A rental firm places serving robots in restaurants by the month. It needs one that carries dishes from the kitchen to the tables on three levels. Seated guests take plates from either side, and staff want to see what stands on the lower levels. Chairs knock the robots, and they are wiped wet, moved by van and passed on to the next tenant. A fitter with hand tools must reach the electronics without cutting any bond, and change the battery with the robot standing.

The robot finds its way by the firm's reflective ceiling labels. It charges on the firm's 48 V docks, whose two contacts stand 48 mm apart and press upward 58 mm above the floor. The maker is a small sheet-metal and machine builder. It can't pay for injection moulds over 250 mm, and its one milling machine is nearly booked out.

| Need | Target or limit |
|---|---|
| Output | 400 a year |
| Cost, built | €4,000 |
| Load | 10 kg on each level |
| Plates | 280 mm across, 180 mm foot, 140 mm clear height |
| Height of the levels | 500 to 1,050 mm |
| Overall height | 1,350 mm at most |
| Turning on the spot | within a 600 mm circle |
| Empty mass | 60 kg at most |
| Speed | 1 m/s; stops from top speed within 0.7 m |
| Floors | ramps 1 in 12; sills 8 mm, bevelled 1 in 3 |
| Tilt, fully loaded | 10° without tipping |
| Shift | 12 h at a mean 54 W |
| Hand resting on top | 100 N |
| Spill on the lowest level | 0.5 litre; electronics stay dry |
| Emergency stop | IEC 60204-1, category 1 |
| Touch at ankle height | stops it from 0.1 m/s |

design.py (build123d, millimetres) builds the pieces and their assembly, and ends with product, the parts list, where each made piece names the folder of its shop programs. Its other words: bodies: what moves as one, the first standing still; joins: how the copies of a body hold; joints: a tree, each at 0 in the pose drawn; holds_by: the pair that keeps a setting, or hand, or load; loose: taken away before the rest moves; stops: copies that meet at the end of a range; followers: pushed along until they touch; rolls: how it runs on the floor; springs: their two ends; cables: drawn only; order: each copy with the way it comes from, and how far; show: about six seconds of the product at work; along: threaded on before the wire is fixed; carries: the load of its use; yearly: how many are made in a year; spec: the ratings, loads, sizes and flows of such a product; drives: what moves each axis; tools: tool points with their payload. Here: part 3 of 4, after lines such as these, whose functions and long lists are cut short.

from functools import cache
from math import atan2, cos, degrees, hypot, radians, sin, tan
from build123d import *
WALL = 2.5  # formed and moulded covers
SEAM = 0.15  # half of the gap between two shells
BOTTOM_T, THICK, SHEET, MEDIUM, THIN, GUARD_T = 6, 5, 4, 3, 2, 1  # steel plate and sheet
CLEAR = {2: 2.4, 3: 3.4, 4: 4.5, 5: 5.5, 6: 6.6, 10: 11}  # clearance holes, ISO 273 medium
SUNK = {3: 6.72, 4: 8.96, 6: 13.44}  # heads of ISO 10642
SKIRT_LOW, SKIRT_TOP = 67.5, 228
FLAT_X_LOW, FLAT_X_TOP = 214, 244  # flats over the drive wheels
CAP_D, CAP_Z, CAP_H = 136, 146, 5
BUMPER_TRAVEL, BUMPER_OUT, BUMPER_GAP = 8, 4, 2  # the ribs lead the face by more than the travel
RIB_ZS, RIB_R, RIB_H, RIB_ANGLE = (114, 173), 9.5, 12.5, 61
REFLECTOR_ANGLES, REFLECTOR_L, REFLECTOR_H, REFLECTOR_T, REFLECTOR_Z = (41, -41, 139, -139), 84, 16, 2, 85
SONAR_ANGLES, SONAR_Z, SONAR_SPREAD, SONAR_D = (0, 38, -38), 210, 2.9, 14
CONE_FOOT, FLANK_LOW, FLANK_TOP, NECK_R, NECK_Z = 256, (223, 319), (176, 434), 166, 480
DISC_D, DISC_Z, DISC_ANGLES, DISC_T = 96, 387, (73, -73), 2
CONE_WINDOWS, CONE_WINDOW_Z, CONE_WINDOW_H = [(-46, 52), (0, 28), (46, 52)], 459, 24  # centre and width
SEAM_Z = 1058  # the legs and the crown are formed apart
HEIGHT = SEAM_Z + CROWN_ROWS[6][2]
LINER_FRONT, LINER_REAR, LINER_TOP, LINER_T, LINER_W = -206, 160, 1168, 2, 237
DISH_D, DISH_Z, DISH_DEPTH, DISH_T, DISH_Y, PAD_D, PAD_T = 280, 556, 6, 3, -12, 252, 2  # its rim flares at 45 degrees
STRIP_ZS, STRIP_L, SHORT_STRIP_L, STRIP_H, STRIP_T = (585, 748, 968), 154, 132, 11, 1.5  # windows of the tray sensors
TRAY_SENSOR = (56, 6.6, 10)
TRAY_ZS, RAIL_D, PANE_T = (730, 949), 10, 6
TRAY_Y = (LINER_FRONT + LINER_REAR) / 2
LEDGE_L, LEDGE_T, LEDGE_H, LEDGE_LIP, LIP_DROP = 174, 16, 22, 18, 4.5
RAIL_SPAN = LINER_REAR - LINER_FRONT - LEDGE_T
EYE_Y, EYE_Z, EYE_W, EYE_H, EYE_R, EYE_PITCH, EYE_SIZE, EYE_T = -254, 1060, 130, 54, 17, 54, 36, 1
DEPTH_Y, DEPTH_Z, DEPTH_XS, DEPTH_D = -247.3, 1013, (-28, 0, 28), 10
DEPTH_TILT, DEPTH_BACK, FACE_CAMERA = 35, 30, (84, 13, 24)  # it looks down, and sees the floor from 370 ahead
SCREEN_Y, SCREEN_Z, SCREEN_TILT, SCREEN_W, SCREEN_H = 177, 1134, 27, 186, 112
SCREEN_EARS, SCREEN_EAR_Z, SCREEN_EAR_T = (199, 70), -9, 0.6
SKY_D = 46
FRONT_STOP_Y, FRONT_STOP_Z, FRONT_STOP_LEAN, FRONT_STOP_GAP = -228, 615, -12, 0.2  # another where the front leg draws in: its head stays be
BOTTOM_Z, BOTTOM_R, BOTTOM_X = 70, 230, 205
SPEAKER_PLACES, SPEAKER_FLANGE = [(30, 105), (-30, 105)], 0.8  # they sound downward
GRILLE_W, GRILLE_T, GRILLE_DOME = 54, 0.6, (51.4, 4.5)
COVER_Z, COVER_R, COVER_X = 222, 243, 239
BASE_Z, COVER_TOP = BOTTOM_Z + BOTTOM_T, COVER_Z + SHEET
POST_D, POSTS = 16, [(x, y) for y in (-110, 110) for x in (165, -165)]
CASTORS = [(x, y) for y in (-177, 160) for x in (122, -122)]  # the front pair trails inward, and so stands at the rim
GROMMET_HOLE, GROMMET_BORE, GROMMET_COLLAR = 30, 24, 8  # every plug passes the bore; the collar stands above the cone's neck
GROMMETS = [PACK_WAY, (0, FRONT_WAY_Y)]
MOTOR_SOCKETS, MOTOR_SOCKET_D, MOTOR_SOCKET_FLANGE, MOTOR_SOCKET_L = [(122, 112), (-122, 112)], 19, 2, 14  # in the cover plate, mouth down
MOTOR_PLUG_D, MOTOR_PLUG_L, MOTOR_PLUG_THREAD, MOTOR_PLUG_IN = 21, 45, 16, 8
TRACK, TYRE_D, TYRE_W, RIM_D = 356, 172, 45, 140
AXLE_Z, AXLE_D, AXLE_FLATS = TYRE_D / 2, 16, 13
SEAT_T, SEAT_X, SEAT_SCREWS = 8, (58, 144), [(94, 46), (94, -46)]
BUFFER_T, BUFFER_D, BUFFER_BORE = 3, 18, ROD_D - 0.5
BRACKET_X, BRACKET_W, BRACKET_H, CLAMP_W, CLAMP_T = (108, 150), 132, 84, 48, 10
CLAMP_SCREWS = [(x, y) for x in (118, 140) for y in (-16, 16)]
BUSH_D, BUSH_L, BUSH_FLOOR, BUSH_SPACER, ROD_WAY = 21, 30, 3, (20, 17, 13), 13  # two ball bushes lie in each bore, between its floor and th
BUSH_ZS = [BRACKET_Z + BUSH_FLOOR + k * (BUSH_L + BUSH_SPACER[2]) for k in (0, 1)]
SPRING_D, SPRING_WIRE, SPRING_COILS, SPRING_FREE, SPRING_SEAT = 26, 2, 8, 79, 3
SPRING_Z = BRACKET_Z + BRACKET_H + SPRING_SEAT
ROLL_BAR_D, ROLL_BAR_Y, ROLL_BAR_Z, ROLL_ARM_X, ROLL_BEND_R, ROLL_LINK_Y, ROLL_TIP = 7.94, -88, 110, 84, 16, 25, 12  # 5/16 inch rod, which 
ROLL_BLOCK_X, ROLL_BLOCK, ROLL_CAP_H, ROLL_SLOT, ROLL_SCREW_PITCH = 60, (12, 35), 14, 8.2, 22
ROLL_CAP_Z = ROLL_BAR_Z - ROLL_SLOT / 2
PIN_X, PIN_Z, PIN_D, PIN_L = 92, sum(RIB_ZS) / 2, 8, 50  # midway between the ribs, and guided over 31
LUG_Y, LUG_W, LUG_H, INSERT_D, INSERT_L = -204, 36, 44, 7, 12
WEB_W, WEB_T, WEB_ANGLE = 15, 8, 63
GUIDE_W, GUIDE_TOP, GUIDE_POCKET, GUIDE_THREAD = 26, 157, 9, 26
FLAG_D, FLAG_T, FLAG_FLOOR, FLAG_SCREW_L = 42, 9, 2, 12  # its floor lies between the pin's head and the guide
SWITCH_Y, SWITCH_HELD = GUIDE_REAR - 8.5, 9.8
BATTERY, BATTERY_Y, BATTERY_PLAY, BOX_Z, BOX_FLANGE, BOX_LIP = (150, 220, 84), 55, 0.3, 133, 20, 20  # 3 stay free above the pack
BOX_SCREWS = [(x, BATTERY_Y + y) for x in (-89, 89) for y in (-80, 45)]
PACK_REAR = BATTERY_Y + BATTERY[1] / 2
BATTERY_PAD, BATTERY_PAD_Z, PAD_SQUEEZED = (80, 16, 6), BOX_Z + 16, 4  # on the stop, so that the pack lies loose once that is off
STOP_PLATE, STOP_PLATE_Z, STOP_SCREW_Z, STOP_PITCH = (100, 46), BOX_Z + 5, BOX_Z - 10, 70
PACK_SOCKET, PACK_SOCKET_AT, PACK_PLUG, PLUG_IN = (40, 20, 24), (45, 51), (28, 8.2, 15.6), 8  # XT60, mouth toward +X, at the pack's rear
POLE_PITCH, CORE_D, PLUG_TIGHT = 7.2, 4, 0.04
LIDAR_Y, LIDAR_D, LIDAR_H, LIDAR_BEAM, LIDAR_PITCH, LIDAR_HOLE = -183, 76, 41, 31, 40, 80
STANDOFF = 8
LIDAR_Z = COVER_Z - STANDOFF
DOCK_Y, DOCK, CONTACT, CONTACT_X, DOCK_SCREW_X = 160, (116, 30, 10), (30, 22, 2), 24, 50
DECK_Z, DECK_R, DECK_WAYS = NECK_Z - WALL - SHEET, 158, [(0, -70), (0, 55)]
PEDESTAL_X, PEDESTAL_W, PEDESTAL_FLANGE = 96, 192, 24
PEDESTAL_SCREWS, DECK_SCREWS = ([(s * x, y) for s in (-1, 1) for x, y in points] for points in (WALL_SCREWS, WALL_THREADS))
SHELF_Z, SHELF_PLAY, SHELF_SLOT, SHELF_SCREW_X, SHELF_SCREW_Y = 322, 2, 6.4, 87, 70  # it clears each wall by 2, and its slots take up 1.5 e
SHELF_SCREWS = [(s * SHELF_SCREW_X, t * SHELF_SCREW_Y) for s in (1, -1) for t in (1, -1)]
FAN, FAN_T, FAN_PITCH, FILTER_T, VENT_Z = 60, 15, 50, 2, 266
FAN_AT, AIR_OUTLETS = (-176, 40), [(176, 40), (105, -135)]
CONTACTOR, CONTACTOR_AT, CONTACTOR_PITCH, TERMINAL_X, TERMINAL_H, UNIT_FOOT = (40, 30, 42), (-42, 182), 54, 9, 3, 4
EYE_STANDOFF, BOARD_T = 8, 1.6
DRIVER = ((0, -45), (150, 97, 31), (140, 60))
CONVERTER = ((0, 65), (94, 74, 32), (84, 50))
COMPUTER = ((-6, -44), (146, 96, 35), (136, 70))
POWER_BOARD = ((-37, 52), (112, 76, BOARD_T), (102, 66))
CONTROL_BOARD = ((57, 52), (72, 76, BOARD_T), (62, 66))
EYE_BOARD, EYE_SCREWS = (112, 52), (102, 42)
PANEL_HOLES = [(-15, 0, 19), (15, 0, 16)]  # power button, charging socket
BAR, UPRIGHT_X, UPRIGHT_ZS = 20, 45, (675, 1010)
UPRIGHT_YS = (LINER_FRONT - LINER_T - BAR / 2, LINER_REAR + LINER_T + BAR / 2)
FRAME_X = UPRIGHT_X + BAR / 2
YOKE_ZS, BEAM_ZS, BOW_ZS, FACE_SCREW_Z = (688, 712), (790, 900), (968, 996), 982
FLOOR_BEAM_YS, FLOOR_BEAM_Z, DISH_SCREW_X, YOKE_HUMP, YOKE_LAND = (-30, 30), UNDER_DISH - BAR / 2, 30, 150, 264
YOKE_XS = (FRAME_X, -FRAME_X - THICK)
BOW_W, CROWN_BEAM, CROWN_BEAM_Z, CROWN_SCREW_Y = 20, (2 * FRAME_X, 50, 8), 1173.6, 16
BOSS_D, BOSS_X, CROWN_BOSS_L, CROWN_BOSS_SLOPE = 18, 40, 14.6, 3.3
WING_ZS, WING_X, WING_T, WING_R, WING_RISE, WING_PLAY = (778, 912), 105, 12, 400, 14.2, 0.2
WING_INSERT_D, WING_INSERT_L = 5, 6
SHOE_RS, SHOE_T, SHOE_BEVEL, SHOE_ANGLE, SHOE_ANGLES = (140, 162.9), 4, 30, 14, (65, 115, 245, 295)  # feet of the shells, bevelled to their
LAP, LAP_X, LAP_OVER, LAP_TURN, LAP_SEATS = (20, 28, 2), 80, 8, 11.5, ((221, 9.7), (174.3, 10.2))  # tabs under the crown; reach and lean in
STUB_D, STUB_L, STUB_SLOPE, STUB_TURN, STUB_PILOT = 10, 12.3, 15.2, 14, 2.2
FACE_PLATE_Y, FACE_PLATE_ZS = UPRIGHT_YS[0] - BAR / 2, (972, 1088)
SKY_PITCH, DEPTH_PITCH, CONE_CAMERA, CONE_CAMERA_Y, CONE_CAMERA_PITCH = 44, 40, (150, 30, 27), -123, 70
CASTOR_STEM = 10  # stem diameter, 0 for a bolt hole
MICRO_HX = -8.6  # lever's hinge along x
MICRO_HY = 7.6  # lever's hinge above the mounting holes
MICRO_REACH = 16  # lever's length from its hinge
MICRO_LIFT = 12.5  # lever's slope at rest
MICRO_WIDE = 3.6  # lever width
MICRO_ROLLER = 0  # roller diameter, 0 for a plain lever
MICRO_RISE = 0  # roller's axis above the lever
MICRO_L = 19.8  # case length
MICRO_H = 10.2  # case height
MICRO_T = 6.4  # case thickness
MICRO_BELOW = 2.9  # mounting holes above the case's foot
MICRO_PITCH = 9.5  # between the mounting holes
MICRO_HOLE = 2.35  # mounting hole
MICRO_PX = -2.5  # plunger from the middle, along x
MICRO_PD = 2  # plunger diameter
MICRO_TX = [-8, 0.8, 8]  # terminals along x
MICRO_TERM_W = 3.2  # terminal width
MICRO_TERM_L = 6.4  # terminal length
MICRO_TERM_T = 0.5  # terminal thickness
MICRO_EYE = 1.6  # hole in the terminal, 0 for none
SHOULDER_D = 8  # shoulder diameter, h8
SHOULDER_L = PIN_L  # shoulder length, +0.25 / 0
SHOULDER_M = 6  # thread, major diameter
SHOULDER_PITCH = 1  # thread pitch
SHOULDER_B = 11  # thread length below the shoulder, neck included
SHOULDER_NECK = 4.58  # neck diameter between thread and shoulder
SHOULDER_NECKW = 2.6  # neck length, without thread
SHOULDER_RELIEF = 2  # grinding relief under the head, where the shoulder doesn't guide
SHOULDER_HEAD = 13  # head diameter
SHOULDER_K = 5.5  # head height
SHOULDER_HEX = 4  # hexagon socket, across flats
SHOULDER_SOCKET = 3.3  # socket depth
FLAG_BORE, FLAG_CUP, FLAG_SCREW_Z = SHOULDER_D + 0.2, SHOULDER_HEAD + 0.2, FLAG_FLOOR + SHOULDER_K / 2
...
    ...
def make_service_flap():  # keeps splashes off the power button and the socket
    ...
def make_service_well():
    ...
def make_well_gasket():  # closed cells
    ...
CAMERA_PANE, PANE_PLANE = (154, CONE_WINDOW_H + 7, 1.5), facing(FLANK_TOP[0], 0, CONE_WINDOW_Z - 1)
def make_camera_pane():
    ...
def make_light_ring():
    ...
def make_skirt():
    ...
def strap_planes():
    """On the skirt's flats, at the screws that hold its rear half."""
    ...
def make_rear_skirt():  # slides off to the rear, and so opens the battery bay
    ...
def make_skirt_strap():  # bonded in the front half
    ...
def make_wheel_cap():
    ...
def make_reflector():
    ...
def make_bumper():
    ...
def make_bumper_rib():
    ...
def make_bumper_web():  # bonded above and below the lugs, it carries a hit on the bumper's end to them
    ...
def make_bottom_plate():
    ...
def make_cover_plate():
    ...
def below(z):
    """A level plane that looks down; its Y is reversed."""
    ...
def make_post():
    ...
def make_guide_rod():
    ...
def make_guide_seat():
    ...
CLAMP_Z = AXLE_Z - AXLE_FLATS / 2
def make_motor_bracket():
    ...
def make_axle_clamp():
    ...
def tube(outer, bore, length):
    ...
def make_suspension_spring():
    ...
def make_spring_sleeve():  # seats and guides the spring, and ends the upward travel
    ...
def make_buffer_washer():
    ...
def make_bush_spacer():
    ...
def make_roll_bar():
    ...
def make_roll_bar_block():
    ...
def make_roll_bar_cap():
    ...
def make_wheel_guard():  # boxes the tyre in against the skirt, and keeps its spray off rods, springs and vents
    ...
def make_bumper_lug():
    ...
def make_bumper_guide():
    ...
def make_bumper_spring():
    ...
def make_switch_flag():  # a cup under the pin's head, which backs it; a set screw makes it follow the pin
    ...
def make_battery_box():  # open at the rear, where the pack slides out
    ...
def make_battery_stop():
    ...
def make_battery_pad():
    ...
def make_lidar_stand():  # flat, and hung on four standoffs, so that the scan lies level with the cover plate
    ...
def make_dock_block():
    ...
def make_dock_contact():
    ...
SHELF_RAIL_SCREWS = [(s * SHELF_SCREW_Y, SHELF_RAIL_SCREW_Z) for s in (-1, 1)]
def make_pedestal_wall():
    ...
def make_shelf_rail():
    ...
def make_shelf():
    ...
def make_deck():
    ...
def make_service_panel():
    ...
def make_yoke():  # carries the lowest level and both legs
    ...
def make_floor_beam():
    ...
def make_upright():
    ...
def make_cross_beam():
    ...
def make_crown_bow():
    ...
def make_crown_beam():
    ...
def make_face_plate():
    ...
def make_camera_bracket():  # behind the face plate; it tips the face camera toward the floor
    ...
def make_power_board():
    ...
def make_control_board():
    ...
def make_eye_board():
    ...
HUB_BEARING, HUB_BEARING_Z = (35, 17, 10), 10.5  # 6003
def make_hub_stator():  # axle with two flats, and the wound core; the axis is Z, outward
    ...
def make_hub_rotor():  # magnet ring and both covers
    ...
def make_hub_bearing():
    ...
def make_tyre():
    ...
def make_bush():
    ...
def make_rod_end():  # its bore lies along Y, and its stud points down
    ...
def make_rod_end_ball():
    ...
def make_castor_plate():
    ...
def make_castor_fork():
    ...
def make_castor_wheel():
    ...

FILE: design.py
def make_micro_case():
    top = MICRO_H - MICRO_BELOW
    with BuildPart() as case:
        with Locations((0, top - MICRO_H / 2, MICRO_T / 2)):
            Box(MICRO_L, MICRO_H, MICRO_T)
        chamfer(case.edges().filter_by(Axis.Z), 0.4)
        with Locations((-MICRO_PITCH / 2, 0, MICRO_T / 2), (MICRO_PITCH / 2, 0, MICRO_T / 2)):
            Cylinder(MICRO_HOLE / 2, MICRO_T, mode=Mode.SUBTRACT)
        with Locations((MICRO_PX, top - 1.4, MICRO_T / 2)):
            Box(MICRO_PD + 0.9, 2.8, MICRO_PD + 0.1, mode=Mode.SUBTRACT)  # the plunger's guide
        with Locations((MICRO_HX, MICRO_HY, MICRO_T / 2)):
            Cylinder(0.65, MICRO_WIDE + 0.2, mode=Mode.SUBTRACT)  # groove for the lever's hinge
        with BuildSketch(Plane.XY.offset(MICRO_T - 1.2)):
            with Locations((0, top - MICRO_H / 2)):
                Rectangle(MICRO_L, MICRO_H)
                Rectangle(MICRO_L - 0.4, MICRO_H - 0.4, mode=Mode.SUBTRACT)
        extrude(amount=0.15, mode=Mode.SUBTRACT)  # joint of case and cover
    return case.part


def make_micro_lever():
    under = (MICRO_PX - MICRO_HX) * tan(radians(MICRO_LIFT)) + MICRO_HY  # the lever's height over the plunger
    foot = MICRO_H - MICRO_BELOW - 1
    with BuildPart() as lever:
        with Locations(Location((MICRO_HX, MICRO_HY, MICRO_T / 2), (0, 0, MICRO_LIFT))):
            Cylinder(0.6, MICRO_WIDE)  # rolled end, the hinge
            with Locations((MICRO_REACH / 2, 0, 0)):
                Box(MICRO_REACH, 0.3, MICRO_WIDE)
            if MICRO_ROLLER:
                with Locations((MICRO_REACH, MICRO_RISE / 2 + 0.3, MICRO_WIDE / 2 - 0.15), (MICRO_REACH, MICRO_RISE / 2 + 0.3, 0.15 - MICRO_WIDE / 2)):
                    Box(2, MICRO_RISE + 0.9, 0.3)  # ears
                with Locations((MICRO_REACH, MICRO_RISE, 0)):
                    Cylinder(MICRO_ROLLER / 2, MICRO_WIDE - 0.6)
                    Cylinder(0.6, MICRO_WIDE + 0.4)
        with Locations(Location((MICRO_PX, (under - 0.1 + foot) / 2, MICRO_T / 2), (90, 0, 0))):
            Cylinder(MICRO_PD / 2, under - 0.1 - foot)  # the plunger, which follows the lever
    return lever.part


def make_micro_terminals():
    with BuildPart() as tabs:
        with Locations(*[(x, -MICRO_BELOW - MICRO_TERM_L / 2, MICRO_T / 2) for x in MICRO_TX]):
            Box(MICRO_TERM_T, MICRO_TERM_L, MICRO_TERM_W)
        if MICRO_EYE:
            with Locations(*[Location((x, -MICRO_BELOW - MICRO_TERM_L + 2.2, MICRO_T / 2), (0, 90, 0)) for x in MICRO_TX]):
                Cylinder(MICRO_EYE / 2, 2, mode=Mode.SUBTRACT)
    return tabs.part


def make_shoulder_screw():
    down = (Align.CENTER, Align.CENTER, Align.MAX)
    with BuildPart() as screw:
        with Locations((0, 0, SHOULDER_L + SHOULDER_K)):
            Cylinder(SHOULDER_HEAD / 2, SHOULDER_K, align=down)
        chamfer(screw.edges().group_by(Axis.Z)[-1], 0.04 * SHOULDER_HEAD)
        with BuildSketch(Plane.XY.offset(SHOULDER_L + SHOULDER_K)):
            RegularPolygon(SHOULDER_HEX / 2, 6, major_radius=False)
        extrude(amount=-SHOULDER_SOCKET, mode=Mode.SUBTRACT)
        with Locations((0, 0, SHOULDER_L)):
            Cylinder(0.47 * SHOULDER_D, SHOULDER_RELIEF, align=down)
        with Locations((0, 0, SHOULDER_L - SHOULDER_RELIEF)):
            Cylinder(SHOULDER_D / 2, SHOULDER_L - SHOULDER_RELIEF, align=down)  # the ground shoulder
        chamfer(screw.edges().group_by(Axis.Z)[0], 0.03 * SHOULDER_D)
        Cylinder(SHOULDER_NECK / 2, SHOULDER_NECKW, align=down)
        with Locations((0, 0, -SHOULDER_NECKW)):
            Cylinder(SHOULDER_M / 2, SHOULDER_B - SHOULDER_NECKW, align=down)  # the thread, at its major diameter
        chamfer(screw.edges().group_by(Axis.Z)[0], 0.6 * SHOULDER_PITCH)
    return screw.part


def make_estop_body():
    with BuildPart() as body:
        Cylinder(ESTOP_COLLAR / 2, ESTOP_COLLAR_H, align=(Align.CENTER, Align.CENTER, Align.MIN))
        fillet(body.edges().group_by(Axis.Z)[-1], 1.2)
        Cylinder(ESTOP_D / 2, ESTOP_MAX_PANEL + ESTOP_NUT_H + 2, rotation=(180, 0, 0), align=(Align.CENTER, Align.CENTER, Align.MIN))
        with Locations((0, 0, ESTOP_COLLAR_H)):
            Cylinder(0.41 * ESTOP_D + 0.15, 2 * ESTOP_TRAVEL + 2, mode=Mode.SUBTRACT)  # the head's stem slides here
    return body.part


def make_estop_head():
    with BuildPart() as head:
        with Locations((0, 0, ESTOP_RISE - ESTOP_HEAD_H / 2)):
            Cylinder(ESTOP_HEAD / 2, ESTOP_HEAD_H)
        fillet(head.edges().group_by(Axis.Z)[-1], 0.5 * ESTOP_HEAD_H)
        fillet(head.edges().group_by(Axis.Z)[0], 1.5)
        with Locations((0, 0, ESTOP_COLLAR_H - 0.8)):
            Cylinder(0.41 * ESTOP_D, ESTOP_RISE - ESTOP_COLLAR_H - 2, align=(Align.CENTER, Align.CENTER, Align.MIN))
        if ESTOP_KEY_D:
            with Locations((0, 0, ESTOP_RISE - 1)):
                Cylinder(ESTOP_KEY_D / 2, 5, align=(Align.CENTER, Align.CENTER, Align.MIN))
            with Locations((0, 0, ESTOP_RISE + 4)):
                Box(2, 0.55 * ESTOP_KEY_D, 6, mode=Mode.SUBTRACT)  # keyway
        else:
            with BuildSketch(Plane.XY.offset(ESTOP_RISE)):  # arrows that show the way to turn
                for a in (0, 120, 240):
                    SlotArc(CenterArc((0, 0), 0.19 * ESTOP_HEAD, a, 60), 0.035 * ESTOP_HEAD)
                    with Locations(Location((0.19 * ESTOP_HEAD * cos(radians(a)), 0.19 * ESTOP_HEAD * sin(radians(a)), 0), (0, 0, a + 30))):
                        RegularPolygon(0.07 * ESTOP_HEAD, 3)
            extrude(amount=-0.7, mode=Mode.SUBTRACT)
    return head.part


def make_estop_nut():
    with BuildPart() as nut:
        with Locations((0, 0, -ESTOP_PANEL - ESTOP_NUT_H / 2)):
            Cylinder(ESTOP_NUT / 2, ESTOP_NUT_H)
            with PolarLocations(ESTOP_NUT / 2, 12):
                Cylinder(0.05 * ESTOP_NUT, ESTOP_NUT_H, mode=Mode.SUBTRACT)
            Cylinder(ESTOP_D / 2, ESTOP_NUT_H, mode=Mode.SUBTRACT)
    return nut.part


def make_estop_contacts():
    top = -ESTOP_MAX_PANEL - ESTOP_NUT_H - 2
    with BuildPart() as contacts:
        with Locations((0, 0, top - 3)):
            Box(ESTOP_COLLAR, ESTOP_COLLAR, 6)  # coupling on the body's end
        fillet(contacts.edges().filter_by(Axis.Z), 2)
        with Locations((0, 0, (top - 6 - ESTOP_DEEP) / 2)):
            with GridLocations(ESTOP_BLOCK_W, 0, ESTOP_BLOCKS, 1):
                Box(ESTOP_BLOCK_W - 0.3, ESTOP_BLOCK_L, ESTOP_DEEP + top - 6)
        if ESTOP_SCREW:
            with GridLocations(ESTOP_BLOCK_W, ESTOP_BLOCK_L, ESTOP_BLOCKS, 2):
                with Locations((0, 0, 8 - ESTOP_DEEP)):
                    Box(4.5, 12, 4.5, mode=Mode.SUBTRACT)  # the wire goes in at the block's end
            with GridLocations(ESTOP_BLOCK_W, ESTOP_BLOCK_L - 10, ESTOP_BLOCKS, 2):
                with Locations((0, 0, -ESTOP_DEEP)):
                    Cylinder(ESTOP_SCREW / 2 + 0.5, 6, mode=Mode.SUBTRACT)
                with Locations((0, 0, 2.2 - ESTOP_DEEP)):
                    Cylinder(ESTOP_SCREW / 2, 2.4)  # terminal screw, sunk
                with Locations((0, 0, 1 - ESTOP_DEEP)):
                    Box(ESTOP_SCREW, 1, 1.6, mode=Mode.SUBTRACT)
        else:
            with Locations((0, 0, -ESTOP_DEEP - ESTOP_TERM_L / 2)):
                with GridLocations(ESTOP_BLOCK_W, ESTOP_BLOCK_L - 1.6 * ESTOP_TERM_W, ESTOP_BLOCKS, 2):
                    Box(ESTOP_TERM_W, ESTOP_TERM_T, ESTOP_TERM_L)
    return contacts.part


def make_speaker_frame():
    a, b = SPEAKER_CUT / 2 - 1.5, min(SPEAKER_MAG / 2 + 3, SPEAKER_CUT / 2 - 2)
    with BuildPart() as frame:
        with BuildSketch(Plane.XZ):  # 0.8 mm sheet, pressed to a bowl
            with BuildLine():
                Polyline((0, -SPEAKER_TRAY), (b, -SPEAKER_TRAY), (a + 0.9, 0), (a + 0.9, 0.8), (a, 0.8), (b - 0.9, -SPEAKER_TRAY + 0.8), (0, -SPEAKER_TRAY + 0.8), close=True)
            make_face()
        revolve(axis=Axis.Z)
        with PolarLocations((a + b) / 2, 4):
            with Locations((0, 0, -SPEAKER_TRAY * 0.48)):
                Box(12, SPEAKER_CUT * 0.42, SPEAKER_TRAY * 0.5, mode=Mode.SUBTRACT)  # windows behind the cone
        with BuildSketch():
            with BuildSketch(mode=Mode.PRIVATE) as rounds:
                Circle(SPEAKER_W / 2)
                with GridLocations(SPEAKER_PITCH, SPEAKER_PITCH, 2, 2):
                    Circle(SPEAKER_HOLE)
            make_hull(rounds.sketch.edges())
            Circle(a, mode=Mode.SUBTRACT)
            with GridLocations(SPEAKER_PITCH, SPEAKER_PITCH, 2, 2):
                Circle(SPEAKER_HOLE / 2, mode=Mode.SUBTRACT)
        extrude(amount=0.8)
        with Locations((0, 0, -SPEAKER_TRAY), (0, 0, -SPEAKER_TRAY - SPEAKER_PLATE - SPEAKER_MAG_T)):
            Cylinder(SPEAKER_MAG / 2 - 1, SPEAKER_PLATE, align=(Align.CENTER, Align.CENTER, Align.MAX))
        with Locations((0, 0, -SPEAKER_TRAY)):
            Cylinder(SPEAKER_MAG_ID / 2 - 2, SPEAKER_DEEP - SPEAKER_TRAY, align=(Align.CENTER, Align.CENTER, Align.MAX))  # the pole
    return frame.part


def make_speaker_magnet():
    with BuildPart() as magnet:
        with Locations((0, 0, -SPEAKER_TRAY - SPEAKER_PLATE)):
            Cylinder(SPEAKER_MAG / 2, SPEAKER_MAG_T, align=(Align.CENTER, Align.CENTER, Align.MAX))
            Cylinder(SPEAKER_MAG_ID / 2, SPEAKER_MAG_T, align=(Align.CENTER, Align.CENTER, Align.MAX), mode=Mode.SUBTRACT)
        chamfer(magnet.edges().filter_by(GeomType.CIRCLE), 0.5)
    return magnet.part


def make_speaker_cone():
    a, c, low, roll = SPEAKER_CUT / 2 - 1.5, SPEAKER_MAG_ID / 2 - 1.4, -SPEAKER_TRAY + 2.5, 0.08 * SPEAKER_W
    with BuildPart() as cone:
        with BuildSketch(Plane.XZ):  # edge, half-round roll, cone and dust cap: one curve drawn twice, 0.4 mm apart
            with BuildLine():
                for z in (0.8, 1.2):
                    Line((a + 1.5, z), (a - 0.5, z))
                    ThreePointArc((a - 0.5, z), (a - 0.5 - roll / 2, z + 0.35 * roll), (a - 0.5 - roll, z))
                    Line((a - 0.5 - roll, z), (c, low + z))
                    ThreePointArc((c, low + z), (c / 2, low + z + 0.26 * c), (0, low + z + 0.35 * c))
                Line((a + 1.5, 0.8), (a + 1.5, 1.2))
                Line((0, low + 0.35 * c + 0.8), (0, low + 0.35 * c + 1.2))
            make_face()
        revolve(axis=Axis.Z)
        with BuildSketch(Plane.XY.offset(0.8)):  # the card ring that holds the edge down
            Circle(SPEAKER_W / 2 - 0.5)
            Circle(a + 0.5, mode=Mode.SUBTRACT)
            with GridLocations(SPEAKER_PITCH, SPEAKER_PITCH, 2, 2):
                Circle(SPEAKER_HOLE, mode=Mode.SUBTRACT)
        extrude(amount=1.2)
    return cone.part


def make_speaker_terminals():
    inner = SPEAKER_MAG / 2 - 0.9
    long = min(SPEAKER_CUT / 2 - 0.8, SPEAKER_MAG / 2 + 8) - inner  # so that the tags pass the cut-out
    with BuildPart() as terminals:
        with Locations((0, -inner, -SPEAKER_TRAY)):
            Box(10, 2.8, 1, align=(Align.CENTER, Align.MAX, Align.MAX))  # fibre board under the bowl's floor
        with Locations((-3, -inner, -SPEAKER_TRAY - 1), (3, -inner, -SPEAKER_TRAY - 1)):
            Box(2.4, long, 0.5, align=(Align.CENTER, Align.MAX, Align.MAX))
    return terminals.part


def slotted_field(diameter, width, pitch):
    """Parallel slots that fill a circle."""
    rows = int((diameter / 2 - pitch) / pitch)
    with BuildSketch(mode=Mode.PRIVATE) as field:
        for y in (k * pitch for k in range(-rows, rows + 1)):
            with Locations((0, y)):
                Rectangle(2 * ((diameter / 2) ** 2 - y * y) ** 0.5, width)
    return field.sketch_local


def make_speaker_grille():
    bore, deep = GRILLE_DOME
    slots = slotted_field(bore - 4, 1, 2.4)
    with BuildPart() as grille:
        with BuildSketch():
            RectangleRounded(GRILLE_W, GRILLE_W, 5)
            with GridLocations(SPEAKER_PITCH, SPEAKER_PITCH, 2, 2):
                Circle(SPEAKER_HOLE / 2, mode=Mode.SUBTRACT)
        extrude(amount=GRILLE_T)
        Cylinder(bore / 2 + GRILLE_T, deep + GRILLE_T, align=UP)
        Cylinder(bore / 2, deep, align=UP, mode=Mode.SUBTRACT)
        extrude(slots, amount=2 * deep, dir=(0, 0, 1), mode=Mode.SUBTRACT)
    return grille.part


def make_air_filter():
    slots = slotted_field(FAN - 6, 1, 1.6)
    with BuildPart() as mat:
        with BuildSketch():
            RectangleRounded(FAN, FAN, 4)
            add(slots, mode=Mode.SUBTRACT)
            with GridLocations(FAN_PITCH, FAN_PITCH, 2, 2):  # the tips of the fan's screws locate it
                Circle(CLEAR[4] / 2, mode=Mode.SUBTRACT)
        extrude(amount=FILTER_T)
    return mat.part


def rounded_block(size, radius=3):
    with BuildPart() as block:
        Box(*size, align=UP)
        fillet(block.edges().filter_by(Axis.Z), radius)
    return block.part


def make_battery():
    x, y, z = PACK_SOCKET_AT[0], BATTERY[1] / 2, PACK_SOCKET_AT[1]
    with BuildPart() as pack:
        Box(*BATTERY, align=UP)
        fillet(pack.edges(), 4)
        with Locations((x, y + PACK_SOCKET[1] / 2, z)):  # holds the socket and, under a cap, the fuse
            Box(*PACK_SOCKET)
            Box(20, PACK_SOCKET[1] + 6, 10)
            with Locations((PACK_SOCKET[0] / 2, 0, 0)):
                Box(2 * PLUG_IN, PACK_PLUG[1] - PLUG_TIGHT, PACK_PLUG[2] - PLUG_TIGHT, mode=Mode.SUBTRACT)
        with BuildSketch(level(28)), Locations((-20, y + 10)):  # pull strap
            RectangleRounded(56, 26, 6)
            RectangleRounded(53, 23, 4.5, mode=Mode.SUBTRACT)
        extrude(amount=14)
    return pack.part


def make_battery_plug():
    with BuildPart() as plug:
        Box(*PACK_PLUG, align=(Align.MAX, Align.CENTER, Align.CENTER))
        chamfer(plug.faces().sort_by(Axis.X)[0].edges(), 0.5)
        add(holes(Plane.YZ, [(0, s * POLE_PITCH / 2) for s in (-1, 1)], CORE_D + 0.4, PACK_PLUG[0]), mode=Mode.SUBTRACT)
    return plug.part


def finned_unit(unit, screw):
    """A boxed unit with cooling fins on a foot."""
    _, (length, width, height), pitches = unit
    with BuildPart() as box:
        Box(length, width, UNIT_FOOT, align=UP)
        Box(length - 22, width, height, align=UP)
        with Locations((0, 0, height)), GridLocations(8, 0, int((length - 30) / 8), 1):
            Box(4, width, 10, mode=Mode.SUBTRACT)
        with GridLocations(*pitches, 2, 2):
            Hole(CLEAR[screw] / 2)
    return box.part


def make_wheel_driver():
    return finned_unit(DRIVER, 4)


def make_converter():
    return finned_unit(CONVERTER, 4)


def make_computer():
    return finned_unit(COMPUTER, 3)


def make_contactor():
    with BuildPart() as contactor:
        add(rounded_block(CONTACTOR))
        with BuildSketch():
            SlotOverall(CONTACTOR_PITCH + 12, 12)
            with GridLocations(CONTACTOR_PITCH, 0, 2, 1):
                Circle(CLEAR[4] / 2, mode=Mode.SUBTRACT)
        extrude(amount=UNIT_FOOT)
        with Locations((0, 0, CONTACTOR[2])), GridLocations(2 * TERMINAL_X, 0, 2, 1):
            Cylinder(4.5, TERMINAL_H, align=UP)
    return contactor.part


def make_terminal_cover():  # clips on the contactor; the leads fill its two holes
    length, width, high = *CONTACTOR[:2], TERMINAL_H + 9
    with BuildPart() as cover:
        add(rounded_block((length, width, high)))
        Box(length - 4, width - 4, high - 2, align=UP, mode=Mode.SUBTRACT)
        with GridLocations(2 * TERMINAL_X, 0, 2, 1):
            Hole(CORE_D / 2 + 1)
    return cover.part


def make_cable_clip():
    with BuildPart() as clip:
        with BuildSketch(Plane.XZ), Locations((0, 5.5)):
            RectangleRounded(24, 11, 2)
            RectangleRounded(21, 8, 0.5, mode=Mode.SUBTRACT)
        extrude(amount=8, both=True)
    return clip.part


def make_insert(thread, diameter, length):
    with BuildPart() as insert:
        Cylinder(diameter / 2, length, align=DOWN)
        Hole(thread / 2)
    return insert.part


def hexagon_nut(thread, flats, height):
    with BuildPart() as nut:
        with BuildSketch():
            RegularPolygon(flats / 2, 6, major_radius=False)
        extrude(amount=height)
        Hole(thread / 2)
    return nut.part


def make_castor_nut():  # ISO 4032 M10, set with thread lock
    return hexagon_nut(CASTOR_STEM, 16, 8.4)


def make_rod_end_nut():  # ISO 4035 M8
    return hexagon_nut(ROD_END_TH, 13, 4)


def make_lidar():
    with BuildPart() as lidar:
        Cylinder(LIDAR_D / 2, 20, align=UP)
        Cylinder(LIDAR_D / 2 - 2, LIDAR_H, align=UP)
        fillet(lidar.edges().sort_by(Axis.Z)[-1], 3)
        add(holes(Plane.XZ.offset(LIDAR_D / 2), [(-12, LIDAR_BEAM), (12, LIDAR_BEAM)], 9, 8), mode=Mode.SUBTRACT)
        add(holes(below(0), grid(LIDAR_PITCH, LIDAR_PITCH), 3, 6), mode=Mode.SUBTRACT)
    return lidar.part


SONAR_R = 234  # where the module's board lies


def make_sonar():
    with BuildPart() as sonar:
        with Locations(facing(SONAR_R, 0, SONAR_Z)):
            Box(45, 19, 4, align=DOWN)
        add([can for plane in SONAR_PLANES[:2] for can in holes(plane.offset(-2), [(0, 0)], SONAR_D - 0.3, 14)])
    return sonar.part

def make_cone_camera():
    with BuildPart() as camera:
        Box(*CONE_CAMERA, align=DOWN)
        fillet(camera.edges().filter_by(Axis.Z), 6)
        add(holes(Plane.XZ.offset(CONE_CAMERA[1] / 2 + 3), [(x, CONE_WINDOW_Z - DECK_Z) for x, _ in CONE_WINDOWS], 14, 4))
        add(holes(Plane.XY, [(s * CONE_CAMERA_PITCH / 2, 0) for s in (-1, 1)], 3, 7), mode=Mode.SUBTRACT)
    return camera.part


def make_face_camera():
    with BuildPart() as camera:
        Box(*FACE_CAMERA, align=UP)
        with Locations(*[(x, 0) for x in DEPTH_XS]):
            Cylinder(4, DEPTH_BACK - WALL, align=UP)
        add(holes(below(0), [(s * DEPTH_PITCH / 2, 0) for s in (-1, 1)], 3, 6), mode=Mode.SUBTRACT)
    return camera.part


SKY_Z = CROWN_BEAM_Z + CROWN_BEAM[2]


def make_ceiling_camera():
    with BuildPart() as camera:
        Box(54, 46, 8, align=UP)
        Cylinder(SKY_D / 2 - 1, HEIGHT - 2 - SKY_Z, align=UP)
        with BuildSketch(level(12)):  # well of the infrared lamps round the lens
            Circle(SKY_D / 2 - 5)
            Circle(7, mode=Mode.SUBTRACT)
        extrude(amount=6, mode=Mode.SUBTRACT)
        add(holes(below(0), [(s * SKY_PITCH / 2, 0) for s in (-1, 1)], 3, 6), mode=Mode.SUBTRACT)
    return camera.part


def make_ceiling_window():
    with BuildPart() as window:
        Cylinder(SKY_D / 2 - 0.4, 2, align=UP)
    return window.part


def make_screen():
    with BuildPart() as screen:
        with BuildSketch():
            RectangleRounded(SCREEN_W, SCREEN_H, 10)
        extrude(amount=SCREEN_EAR_Z - SCREEN_EAR_T)
        with BuildSketch(level(SCREEN_EAR_Z)):
            with GridLocations(0, SCREEN_EARS[1], 1, 2):
                SlotOverall(SCREEN_EARS[0] + 8, 8)
            with GridLocations(*SCREEN_EARS, 2, 2):
                Circle(CLEAR[3] / 2, mode=Mode.SUBTRACT)
        extrude(amount=-SCREEN_EAR_T)
        Box(154, 86, 2, mode=Mode.SUBTRACT)
    return screen.part


def make_screen_glass():
    with BuildPart() as glass:
        Box(154, 86, 1, align=DOWN)
    return glass.part


def make_led_matrix():
    with BuildPart() as matrix:
        Box(38, 38, 10, align=UP)
        with Locations((0, 0, 10)), GridLocations(4.75, 4.75, 8, 8):
            Box(3.6, 3.6, 0.6, mode=Mode.SUBTRACT)
    return matrix.part


def make_tray_sensor():
    return rounded_block(TRAY_SENSOR, 1)


LED_STRIP_R = 230


def make_led_strip():
    return tube(2 * LED_STRIP_R, 2 * LED_STRIP_R - 12, 6)


def make_antenna():
    return rounded_block((25, 12, 3), 2)


def make_fan():
    with BuildPart() as fan:
        with BuildSketch():
            RectangleRounded(FAN, FAN, 4)
            Circle(FAN / 2 - 2, mode=Mode.SUBTRACT)
            Circle(13)
            with PolarLocations(20, 7):
                Rectangle(18, 3)
            with GridLocations(FAN_PITCH, FAN_PITCH, 2, 2):
                Circle(CLEAR[4] / 2, mode=Mode.SUBTRACT)
        extrude(amount=FAN_T)
    return fan.part


def panel_unit(steps):
    """A round panel part from steps (diameter, from z, to z); the panel's front is z = 0."""
    with BuildPart() as unit:
        for d, z0, z1 in steps:
            with Locations((0, 0, z0)):
                Cylinder(d / 2, z1 - z0, align=UP)
        fillet(unit.edges().sort_by(Axis.Z)[-1], 0.8)
    return unit.part


def make_power_button():
    return panel_unit([(19, -32, 0), (22, 0, 2), (14, 2, 3)])


def make_charging_socket():
    return panel_unit([(16, -14, 0), (19, 0, 2), (15, 2, 8)])


def make_motor_socket():
    flange = MOTOR_SOCKET_FLANGE
    return panel_unit([(MOTOR_SOCKET_D, -MOTOR_SOCKET_L, 0), (MOTOR_SOCKET_D + 4, 0, flange), (MOTOR_PLUG_THREAD, flange, flange + MOTOR_PLUG_IN)])


def make_motor_plug():
    with BuildPart() as body:
        add(panel_unit([(MOTOR_PLUG_D, 0, 14), (MOTOR_PLUG_D - 3, 14, MOTOR_PLUG_L - 10), (12, MOTOR_PLUG_L - 10, MOTOR_PLUG_L)]))
        Cylinder(MOTOR_PLUG_THREAD / 2, MOTOR_PLUG_IN + 2, align=UP, mode=Mode.SUBTRACT)
    return body.part


def make_panel_nut(thread):
    with BuildPart() as nut:
        with BuildSketch():
            RegularPolygon(thread / 2 + 1.5, 6, major_radius=False)
            Circle(thread / 2, mode=Mode.SUBTRACT)
        extrude(amount=-4)
    return nut.part


def make_grommet():
    with BuildPart() as grommet:
        Cylinder(GROMMET_HOLE / 2, SHEET)
        with Locations((0, 0, SHEET / 2)):
            Cylinder(GROMMET_HOLE / 2 + 2.5, GROMMET_COLLAR, align=UP)
        with Locations((0, 0, -SHEET / 2)):
            Cone(GROMMET_HOLE / 2 - 0.6, GROMMET_HOLE / 2 + 0.6, 2.5, align=DOWN)
        Hole(GROMMET_BORE / 2)
    return grommet.part


def make_standoff(length):
    with BuildPart() as standoff:
        with BuildSketch():
            RegularPolygon(2.75, 6, major_radius=False)
        extrude(amount=length)
        Cylinder(1.5, 6, align=DOWN)
        add(holes(level(length), [(0, 0)], 3, 6), mode=Mode.SUBTRACT)
    return standoff.part


# head diameter, head height and key of each kind of screw
HEADS = {"ISO7380 M3": (5.7, 1.65, 2), "ISO7380 M4": (7.6, 2.2, 2.5), "ISO7380 M5": (9.5, 2.75, 3), "ISO7380 M6": (10.5, 3.3, 4),
         "ISO4762 M2": (3.8, 2, 1.5), "ISO4762 M5": (8.5, 5, 4), "ISO4762 M6": (10, 6, 5), "ISO4026 M4": (4, 4, 2),
         "ISO10642 M3": (SUNK[3], 1.86, 2), "ISO10642 M4": (SUNK[4], 2.48, 2.5), "ISO10642 M6": (SUNK[6], 3.72, 4), "TAPPING 2.9": (5.5, 2.4, 2)}


@cache
def make_screw(name):
    kind, length = name.split("x")
    d, (head, height, key) = float(kind.split()[1].lstrip("M")), HEADS[kind]
    with BuildPart() as screw:
        if "10642" in kind:
            Cone(d / 2, head / 2, height, align=DOWN)
        elif head > d:
            Cylinder(head / 2, height, align=UP)
            fillet(screw.edges().sort_by(Axis.Z)[-1], height * (0.1 if "4762" in kind else 0.6 if "TAPPING" in kind else 0.85))
        Cylinder(d / 2, float(length), align=DOWN)
        with BuildSketch(level(0 if "10642" in kind or head == d else height)):
            RegularPolygon(key / 2, 6, major_radius=False)
        extrude(amount=-0.6 * height, mode=Mode.SUBTRACT)
    return screw.part


# ---------------------------------------------------------------- Places
X, Y, Z = Vector(1, 0, 0), Vector(0, 1, 0), Vector(0, 0, 1)
SIDES = [Location(), Rot(0, 0, 180)]  # the robot's left (+X) and right
HUBS = [side * Plane.YZ.offset(TRACK / 2).location * Pos(0, AXLE_Z) for side in SIDES]
CASTOR_AT = [Pos(x, y, BOTTOM_Z) * Rot(0, 0, 90) for x, y in CASTORS]
DISCS = [on_cone(a, DISC_Z).location for a in DISC_ANGLES]
SPEAKERS = [Location((x, y, BOTTOM_Z), (0, 180, 0)) for x, y in SPEAKER_PLACES]
TRAYS = [Pos(0, TRAY_Y, z) for z in TRAY_ZS]
WEDGE_AT = on_liner(STRIP_ZS[0]).location
STRIPS = [WEDGE_AT * WEDGE_FACE.location, *[on_liner(z).location for z in STRIP_ZS[1:]]]
BEAMS = [Plane((0, y, z), x_dir=X, z_dir=(0, -y, 0)).location for y in UPRIGHT_YS for z in BEAM_ZS]
UPRIGHTS = [Pos(s * UPRIGHT_X, y) * side for y, side in zip(UPRIGHT_YS, SIDES[::-1]) for s in (1, -1)]
BOSSES = [side * Location((0, -abs(y) - BAR / 2, z), (0, turn, 0)) for y, side in zip(UPRIGHT_YS, SIDES) for z in WING_ZS for turn in (0, 180)]
BOSS_INSERTS = [at * Location((UPRIGHT_X, 0, 0), (-90, 0, 0)) for at in BOSSES]
LAPS = [side * Pos(s * LAP_X, -reach) * facing(0, s * LAP_TURN, SEAM_Z, lean).location * Pos(0, LAP_OVER - LAP[1] / 2, -LAP[2])
        for side, (reach, lean) in zip(SIDES, LAP_SEATS) for s in (1, -1)]
LINER_BOSSES = [at.offset(LINER_T).location * Rot(0, 0, turn) for at, turn in zip(liner_screw_planes(), (180 - STUB_TURN, STUB_TURN))]
STRAPS = [at.offset(-WALL * abs(at.z_dir.X) - MEDIUM).location for at in strap_planes()]
PINS = [Location((x, LUG_Y, PIN_Z), (-90, 0, 0)) for x in (PIN_X, -PIN_X)]
FLAGS = [at * Pos(0, 0, PIN_L - FLAG_FLOOR) for at in PINS]
ROD_ENDS = [Location((s * ROLL_ARM_X, ROLL_LINK_Y, ROLL_BAR_Z), (0, -90 * s, 0)) for s in (1, -1)]
BATTERY_STOP = facing(PACK_REAR + PAD_SQUEEZED, 180, STOP_PLATE_Z)
PLUG_END = Vector(PACK_SOCKET_AT[0] + PACK_SOCKET[0] / 2 - PLUG_IN + PACK_PLUG[0], PACK_REAR + PACK_SOCKET[1] / 2, BOX_Z + THIN + PACK_SOCKET_AT[1])
CROWN_BOSSES = [side * Pos(BOSS_X, 0, SKY_Z) for side in SIDES]
SWITCHES = [Pos(x, SWITCH_Y, GUIDE_TOP) for x in (PIN_X, -PIN_X)]
LEVER_HELD = Pos(MICRO_HX, MICRO_HY) * Rot(0, 0, -SWITCH_HELD) * Pos(-MICRO_HX, -MICRO_HY)
CAPS = [on_skirt(a, CAP_Z, FLAT_X_LOW, FLAT_X_TOP).location for a in (90, -90)]
REFLECTORS = [on_skirt(a, REFLECTOR_Z).location for a in REFLECTOR_ANGLES]
FACE_PLATE = facing(-FACE_PLATE_Y, 0, EYE_Z)
EYE_BOARD_AT = FACE_PLATE.offset(MEDIUM + EYE_STANDOFF)
CLIP_X, LEAD_CLIP = 22.5, (60, 56)
CLIPS = [at * below(-BAR / 2).location * Pos(s * CLIP_X, 0) for at in BEAMS for s in (1, -1)]
CLIPS += [Location((s * LEAD_CLIP[0], LEAD_CLIP[1], BOX_Z), (180, 0, 0)) for s in (1, -1)]  # under the battery box, for the motor leads
STOP_AT = STOP_PLANE.location
STOPS = [STOP_AT, FRONT_STOP_PLANE.location]
BUTTON_AT, SOCKET_AT = (PANEL_PLANE.location * Pos(x, y) for x, y, _ in PANEL_HOLES)
BOARD_Z = SHELF_Z + STANDOFF
BOARD_SCREWS = UNIT_SCREWS[POWER_BOARD] + UNIT_SCREWS[CONTROL_BOARD]
ANTENNA_AT = Pos(BOSS_X + 1, 18, SKY_Z)


def on(plane, points):
    return [plane.location * Pos(*p) for p in points]


def from_below(z, points):
    return [Location((x, y, z), (180, 0, 0)) for x, y in points]


def from_sides(x, points):
    return [Location((s * x, y, z), (0, s * 90, 0)) for s in (1, -1) for y, z in points]


# Screws in metal have a locking patch. The axle clamps are drawn to 4 N m, and then hold three times the peak torque.
SCREWS = {
    "Post screw": ("ISO7380 M6x16", from_below(BOTTOM_Z, POSTS)),
    "Rod screw": ("ISO7380 M6x16", from_below(BOTTOM_Z, RODS)),
    "Seat screw": ("ISO7380 M6x14", on(level(BASE_Z + SEAT_T), SEAT_HOLES)),
    "Clamp screw": ("ISO4762 M6x20", [side * at for side in SIDES for at in from_below(CLAMP_Z - CLAMP_T, CLAMP_SCREWS)]),
    "Roll bar screw": ("ISO4762 M5x50", on(level(ROLL_CAP_Z + ROLL_CAP_H), ROLL_SCREWS)),
    "Guard screw": ("ISO7380 M4x6", on(level(BASE_Z + GUARD_T), GUARD_SCREWS)),
    "Flag screw": (f"ISO4026 M4x{FLAG_SCREW_L}", [at * facing(SHOULDER_HEAD / 2 + FLAG_SCREW_L, 0, FLAG_SCREW_Z).location for at in FLAGS]),
    "Guide screw": ("ISO10642 M6x30", from_below(BOTTOM_Z, GUIDE_HOLES)),
    "Switch screw": ("ISO4762 M2x12", [at * Pos(s * MICRO_PITCH / 2, 0, MICRO_T) for at in SWITCHES for s in (-1, 1)]),
    "Lidar screw": ("ISO7380 M3x6", from_below(LIDAR_Z - THIN, grid(LIDAR_PITCH, LIDAR_PITCH, (0, LIDAR_Y)))),
    "Stand screw": ("ISO7380 M3x6", from_below(LIDAR_Z - THIN, STAND_SCREWS)),
    "Dock screw": ("ISO7380 M4x16", from_below(BOTTOM_Z - DOCK[2], DOCK_SCREWS)),
    "Contact screw": ("ISO7380 M3x10", from_below(BOTTOM_Z - DOCK[2] - CONTACT[2], [(s * CONTACT_X + d, DOCK_Y) for s in (-1, 1) for d in (-9, 9)])),
    "Skirt screw": ("ISO7380 M4x8", from_below(SKIRT_LOW, SKIRT_SCREWS)),
    "Strap screw": ("ISO7380 M4x8", [at.location for at in strap_planes()]),
    "Box screw": ("ISO7380 M4x6", from_below(COVER_Z - THIN, BOX_SCREWS)),
    "Battery stop screw": ("ISO7380 M4x8", [Pos(0, BATTERY_Y) * at for at in on(BOX_LIP_PLANE.offset(MEDIUM), pair(STOP_PITCH))]),
    "Cover screw": ("ISO7380 M6x12", on(level(COVER_TOP), POSTS + RODS)),
    "Unit screw": ("ISO7380 M4x8", on(level(COVER_TOP + UNIT_FOOT), POWER_UNIT_SCREWS)),
    "Pedestal screw": ("ISO7380 M4x8", on(level(COVER_TOP + SHEET), PEDESTAL_SCREWS)),
    "Shelf rail screw": ("ISO7380 M3x8", from_sides(PEDESTAL_X + SHEET, SHELF_RAIL_SCREWS)),
    "Shelf screw": ("ISO7380 M3x6", on(level(SHELF_Z), SHELF_SCREWS)),
    "Computer screw": ("ISO7380 M3x8", on(level(SHELF_Z + UNIT_FOOT), UNIT_SCREWS[COMPUTER])),
    "Board screw": ("ISO7380 M3x6", on(level(BOARD_Z + BOARD_T), BOARD_SCREWS)),
    "Fan screw": ("ISO7380 M4x20", on(level(COVER_TOP + FAN_T), FAN_SCREWS)),
    "Panel screw": ("ISO7380 M4x8", on(level(DECK_Z + SHEET), PANEL_SCREWS)),
    "Cone camera screw": ("ISO7380 M3x8", on(level(DECK_Z + SHEET), CONE_CAMERA_SCREWS)),
    "Deck screw": ("ISO7380 M4x8", on(level(DECK_Z + SHEET), DECK_SCREWS)),
    "Speaker screw": ("ISO7380 M3x6", from_below(BOTTOM_Z - SPEAKER_FLANGE - GRILLE_T, SPEAKER_SCREWS)),
    "Cone screw": ("ISO4762 M5x8", on(level(NECK_Z), CONE_SCREWS)),
    "Dish screw": ("ISO10642 M3x10", on(level(DISH_Z), DISH_SCREWS)),
    "Floor beam screw": ("ISO7380 M5x16", from_sides(FRAME_X + THICK, [(y, FLOOR_BEAM_Z) for y in FLOOR_BEAM_YS])),
    "Yoke screw": ("ISO7380 M4x10", on(level(DECK_Z + SHEET + THICK), YOKE_SCREWS)),
    "Upright screw": ("ISO7380 M5x16", from_sides(FRAME_X + THICK, [(y, z) for y in UPRIGHT_YS for z in YOKE_ZS])),
    "Beam screw": ("ISO7380 M5x30", from_sides(FRAME_X, [(y, z) for y in UPRIGHT_YS for z in BEAM_ZS])),
    "Bow screw": ("ISO7380 M5x16", from_sides(FRAME_X + MEDIUM, [(y, z) for y in UPRIGHT_YS for z in BOW_ZS])),
    "Crown beam screw": ("ISO7380 M4x12", from_sides(FRAME_X + MEDIUM, [(s * CROWN_SCREW_Y, CROWN_BEAM_Z + CROWN_BEAM[2] / 2) for s in (-1, 1)])),
    "Ceiling camera screw": ("ISO7380 M3x12", from_below(CROWN_BEAM_Z, [(s * SKY_PITCH / 2, 0) for s in (-1, 1)])),
    "Face camera screw": ("ISO7380 M3x6", [at * Rot(180, 0, 0) for at in on(CAMERA_SEAT.offset(-THIN), pair(DEPTH_PITCH))]),
    "Bracket screw": ("ISO7380 M3x6", [at * Rot(180, 0, 0) for at in on(FACE_PLATE.offset(-THIN), CAMERA_BRACKET_SCREWS)]),
    "Eye board screw": ("ISO7380 M3x6", on(EYE_BOARD_AT.offset(BOARD_T), grid(*EYE_SCREWS))),
    "Face plate screw": ("ISO7380 M4x12", on(FACE_PLATE.offset(MEDIUM), [(s * UPRIGHT_X, FACE_SCREW_Z - EYE_Z) for s in (-1, 1)])),
    "Shell screw": ("ISO10642 M4x25", [at * Pos(0, 0, BAR) for at in BOSS_INSERTS]),
    "Crown screw": ("ISO7380 M4x20", [at * below(-CROWN_BEAM[2]).location for at in CROWN_BOSSES]),
    "Liner screw": ("TAPPING 2.9x9.5", [at.location * Rot(180, 0, 0) for at in liner_screw_planes()]),
    "Screen screw": ("TAPPING 2.9x6.5", [at * Rot(180, 0, 0) for at in on(SCREEN_PLANE.offset(SCREEN_EAR_Z - SCREEN_EAR_T), grid(*SCREEN_EARS))]),
    "Bezel screw": ("TAPPING 2.9x9.5", [SCREEN_PLANE.location * at for wall in (CHIN, BROW) for at in on(wall, BEZEL_SCREWS)]),
    "Ledge screw": ("ISO7380 M4x30", [tray * side * Location((s * UPRIGHT_X, (RAIL_SPAN - LEDGE_T) / 2, 0), (90, 0, 0)) for tray in TRAYS for side in SIDES for s in (-1, 1)]),
    "Pane screw": ("ISO7380 M4x12", [tray * Pos(x, y, PANE_T - LIP_DROP) for tray in TRAYS for x, y in PANE_SCREWS]),
}


def copies(piece, places):
    return [place * piece for place in places]


def screws(name):
    return copies(make_screw(SCREWS[name][0]), SCREWS[name][1])


if __name__ == "__main__":
    assembly = Compound(children=[
        Location() * make_bottom_plate(),  # Bottom plate-1
        *copies(make_castor_plate(), CASTOR_AT),  # Castor plate
        *copies(make_castor_fork(), CASTOR_AT),  # Castor fork
        *copies(make_castor_wheel(), CASTOR_AT),  # Castor wheel
        *copies(make_castor_nut(), on(level(BASE_Z), CASTORS)),  # Castor nut
        *copies(make_post(), on(level(BASE_Z), POSTS)),  # Post
        *copies(make_guide_seat(), [side * Pos(0, 0, BASE_Z) for side in SIDES]),  # Guide seat
        *copies(make_guide_rod(), on(level(BASE_Z), RODS)),  # Guide rod
        *copies(make_buffer_washer(), on(level(BASE_Z + SEAT_T), RODS) + on(level(COVER_Z - BUFFER_T), RODS)),  # Buffer washer
        *copies(make_motor_bracket(), SIDES),  # Motor bracket
        *copies(make_bush(), [Pos(x, y, z) for x, y in RODS for z in BUSH_ZS]),  # Bush
        *copies(make_bush_spacer(), on(level(BUSH_ZS[0] + BUSH_L), RODS)),  # Bush spacer
        *copies(make_rod_end(), ROD_ENDS),  # Rod end
        *copies(make_rod_end_ball(), ROD_ENDS),  # Rod end ball
        *copies(make_rod_end_nut(), [at * Pos(0, 0, ROLL_ARM_X - BRACKET_X[0]) for at in ROD_ENDS]),  # Rod end nut
        Pos(0, ROLL_BAR_Y, ROLL_BAR_Z) * make_roll_bar(),  # Roll bar-1
        *copies(make_roll_bar_block(), on(level(BASE_Z), ROLL_BLOCKS)),  # Roll bar block
        *copies(make_roll_bar_cap(), on(level(ROLL_CAP_Z), ROLL_BLOCKS)),  # Roll bar cap
        *copies(make_wheel_guard(), SIDES),  # Wheel guard
        *copies(make_axle_clamp(), [side * Pos(0, 0, CLAMP_Z - CLAMP_T) for side in SIDES]),  # Axle clamp
        *copies(make_hub_stator(), HUBS),  # Hub stator
        *copies(make_hub_rotor(), HUBS),  # Hub rotor
        *copies(make_hub_bearing(), [hub * Pos(0, 0, z) for hub in HUBS for z in (HUB_BEARING_Z, -HUB_BEARING_Z - HUB_BEARING[2])]),  # Hub bearing
        *copies(make_tyre(), HUBS),  # Tyre
        *copies(make_spring_sleeve(), on(level(SPRING_Z - SPRING_SEAT), RODS)),  # Spring sleeve
        *copies(make_suspension_spring(), on(level(SPRING_Z), RODS)),  # Suspension spring
        *copies(make_bumper_guide(), [Pos(PIN_X, 0), Pos(-PIN_X, 0)]),  # Bumper guide
        *copies(make_micro_case(), SWITCHES),  # Bumper switch
        *copies(make_micro_lever(), [at * LEVER_HELD for at in SWITCHES]),  # Switch lever
        *copies(make_micro_terminals(), SWITCHES),  # Switch terminals
        *copies(make_bumper_spring(), PINS),  # Bumper spring
        *copies(make_shoulder_screw(), PINS),  # Shoulder screw
        *copies(make_switch_flag(), FLAGS),  # Switch flag
        *copies(make_bumper_lug(), [Location((0, 0, PIN_Z), (0, turn, 0)) for turn in (0, 180)]),  # Bumper lug
        *copies(make_insert(SHOULDER_M, INSERT_D, INSERT_L), PINS),  # Lug insert
        Pos(0, -BUMPER_OUT) * make_bumper(),  # Bumper-1
        *copies(make_bumper_web(), [Pos(0, -BUMPER_OUT, z) for z in (PIN_Z - LUG_H / 2 - WEB_T, PIN_Z + LUG_H / 2)]),  # Bumper web
        *copies(make_bumper_rib(), [Pos(0, -BUMPER_OUT, z) for z in RIB_ZS]),  # Bumper rib
        Pos(0, LIDAR_Y, LIDAR_Z - THIN) * make_lidar_stand(),  # Lidar stand-1
        Pos(0, LIDAR_Y, LIDAR_Z) * make_lidar(),  # Lidar-1
        Pos(0, DOCK_Y, BOTTOM_Z - DOCK[2]) * make_dock_block(),  # Dock block-1
        *copies(make_dock_contact(), [Pos(s * CONTACT_X, DOCK_Y, BOTTOM_Z - DOCK[2] - CONTACT[2]) for s in (-1, 1)]),  # Dock contact
        Location() * make_skirt(),  # Skirt-1
        Location() * make_rear_skirt(),  # Rear skirt-1
        *copies(make_skirt_strap(), STRAPS),  # Skirt strap
        *copies(make_wheel_cap(), CAPS),  # Wheel cap
        *copies(make_reflector(), REFLECTORS),  # Reflector
        *copies(make_sonar(), [Rot(0, 0, a) for a in SONAR_ANGLES]),  # Sonar
        Location() * make_cover_plate(),  # Cover plate-1
        *copies(make_grommet(), on(level(COVER_Z + SHEET / 2), GROMMETS) + on(level(DECK_Z + SHEET / 2), DECK_WAYS)),  # Grommet
        *copies(make_motor_socket(), from_below(COVER_Z, MOTOR_SOCKETS)),  # Motor socket
        *copies(make_panel_nut(MOTOR_SOCKET_D), from_below(COVER_TOP, MOTOR_SOCKETS)),  # Motor socket nut
        *copies(make_motor_plug(), from_below(COVER_Z - MOTOR_SOCKET_FLANGE, MOTOR_SOCKETS)),  # Motor plug
        Pos(0, BATTERY_Y) * make_battery_box(),  # Battery box-1
        Pos(0, BATTERY_Y, BOX_Z + THIN) * make_battery(),  # Battery-1
        Pos(PLUG_END) * make_battery_plug(),  # Battery plug-1
        BATTERY_STOP.location * Pos(0, BATTERY_PAD_Z - STOP_PLATE_Z, -BATTERY_PAD[2]) * make_battery_pad(),  # Battery pad-1
        BATTERY_STOP.location * make_battery_stop(),  # Battery stop-1
        *copies(make_cable_clip(), CLIPS),  # Cable clip
        Pos(*CONTACTOR_AT, COVER_TOP) * make_contactor(),  # Contactor-1
        Pos(*CONTACTOR_AT, COVER_TOP + CONTACTOR[2]) * make_terminal_cover(),  # Terminal cover-1
        Pos(*DRIVER[0], COVER_TOP) * make_wheel_driver(),  # Wheel driver-1
        Pos(*CONVERTER[0], COVER_TOP) * make_converter(),  # Converter-1
        *copies(make_pedestal_wall(), SIDES),  # Pedestal wall
        *copies(make_shelf_rail(), SIDES),  # Shelf rail
        Location() * make_shelf(),  # Shelf-1
        Pos(*COMPUTER[0], SHELF_Z) * make_computer(),  # Computer-1
        *copies(make_standoff(STANDOFF), on(level(SHELF_Z), BOARD_SCREWS) + from_below(COVER_Z, STAND_SCREWS)),  # Standoff
        Pos(*POWER_BOARD[0], BOARD_Z) * make_power_board(),  # Power board-1
        Pos(*CONTROL_BOARD[0], BOARD_Z) * make_control_board(),  # Control board-1
        Pos(*FAN_AT, COVER_TOP) * make_fan(),  # Fan-1
        Pos(*FAN_AT, COVER_Z - FILTER_T) * make_air_filter(),  # Air filter-1
        Location() * make_deck(),  # Deck-1
        Location() * make_service_panel(),  # Service panel-1
        PANEL_PLANE.location * make_well_gasket(),  # Well gasket-1
        FLAP_PLANE.location * make_service_well(),  # Service well-1
        *copies(make_estop_body(), STOPS),  # Stop button
        *copies(make_estop_head(), STOPS),  # Stop button head
        *copies(make_estop_nut(), [at * Pos(0, 0, ESTOP_PANEL - WALL - gap) for at, gap in zip(STOPS, (SEAM, FRONT_STOP_GAP))]),  # Stop button nut
        *copies(make_estop_contacts(), STOPS),  # Stop contacts
        BUTTON_AT * make_power_button(),  # Power button-1
        BUTTON_AT * Pos(0, 0, -SHEET) * make_panel_nut(19),  # Power button nut-1
        SOCKET_AT * make_charging_socket(),  # Charging socket-1
        SOCKET_AT * Pos(0, 0, -SHEET) * make_panel_nut(16),  # Socket nut-1
        Pos(0, CONE_CAMERA_Y, DECK_Z) * make_cone_camera(),  # Cone camera-1
        Pos(0, 0, COVER_TOP) * make_led_strip(),  # LED strip-1
        Location() * make_light_ring(),  # Light ring-1
        Location() * make_cone(),  # Cone-1
        PANE_PLANE.location * make_camera_pane(),  # Camera pane-1
        *copies(make_side_disc(), DISCS),  # Side disc
        *copies(make_speaker_frame(), SPEAKERS),  # Speaker frame
        *copies(make_speaker_magnet(), SPEAKERS),  # Speaker magnet
        *copies(make_speaker_cone(), SPEAKERS),  # Speaker cone
        *copies(make_speaker_terminals(), SPEAKERS),  # Speaker terminals
        *copies(make_speaker_grille(), [at * Pos(0, 0, SPEAKER_FLANGE) for at in SPEAKERS]),  # Speaker grille
        FLAP_PLANE.location * make_service_flap(),  # Service flap-1
        *copies(make_yoke(), [Pos(x, 0) for x in YOKE_XS]),  # Yoke
        *copies(make_floor_beam(), [Pos(0, y, FLOOR_BEAM_Z) for y in FLOOR_BEAM_YS]),  # Floor beam
        *copies(make_upright(), UPRIGHTS),  # Upright
        *copies(make_cross_beam(), BEAMS),  # Cross beam
        *copies(make_crown_bow(), [Pos(FRAME_X, 0), Pos(-FRAME_X - MEDIUM, 0)]),  # Crown bow
        Pos(0, 0, CROWN_BEAM_Z + CROWN_BEAM[2] / 2) * make_crown_beam(),  # Crown beam-1
        Pos(0, 0, SKY_Z) * make_ceiling_camera(),  # Ceiling camera-1
        Pos(0, 0, HEIGHT - 2) * make_ceiling_window(),  # Ceiling window-1
        ANTENNA_AT * make_antenna(),  # Antenna-1
        FACE_PLATE.location * make_face_plate(),  # Face plate-1
        Location() * make_camera_bracket(),  # Camera bracket-1
        CAMERA_SEAT.location * make_face_camera(),  # Face camera-1
        *copies(make_standoff(EYE_STANDOFF), on(FACE_PLATE.offset(MEDIUM), grid(*EYE_SCREWS))),  # Eye standoff
        EYE_BOARD_AT.location * make_eye_board(),  # Eye board-1
        *copies(make_led_matrix(), on(EYE_BOARD_AT.offset(BOARD_T), [(-EYE_PITCH / 2, 0), (EYE_PITCH / 2, 0)])),  # LED matrix

        *copies(make_shell_boss(), BOSSES),  # Shell boss
        *copies(make_insert(4, WING_INSERT_D, WING_INSERT_L), BOSS_INSERTS),  # Boss insert
        *copies(make_shell_foot(), [Location((0, 0, NECK_Z), (0, 0, a)) for a in SHOE_ANGLES]),  # Shell foot
        *copies(make_seam_tab(), LAPS),  # Seam tab
        *copies(make_liner_boss(), LINER_BOSSES),  # Liner boss
        *copies(make_crown_boss(), CROWN_BOSSES),  # Crown boss
        Location() * make_front_shell(),  # Front shell-1
        Location() * make_rear_shell(),  # Rear shell-1
        Location() * make_crown(),  # Crown-1
        EYE_PLANE.location * make_eye_pod(),  # Eye pod-1
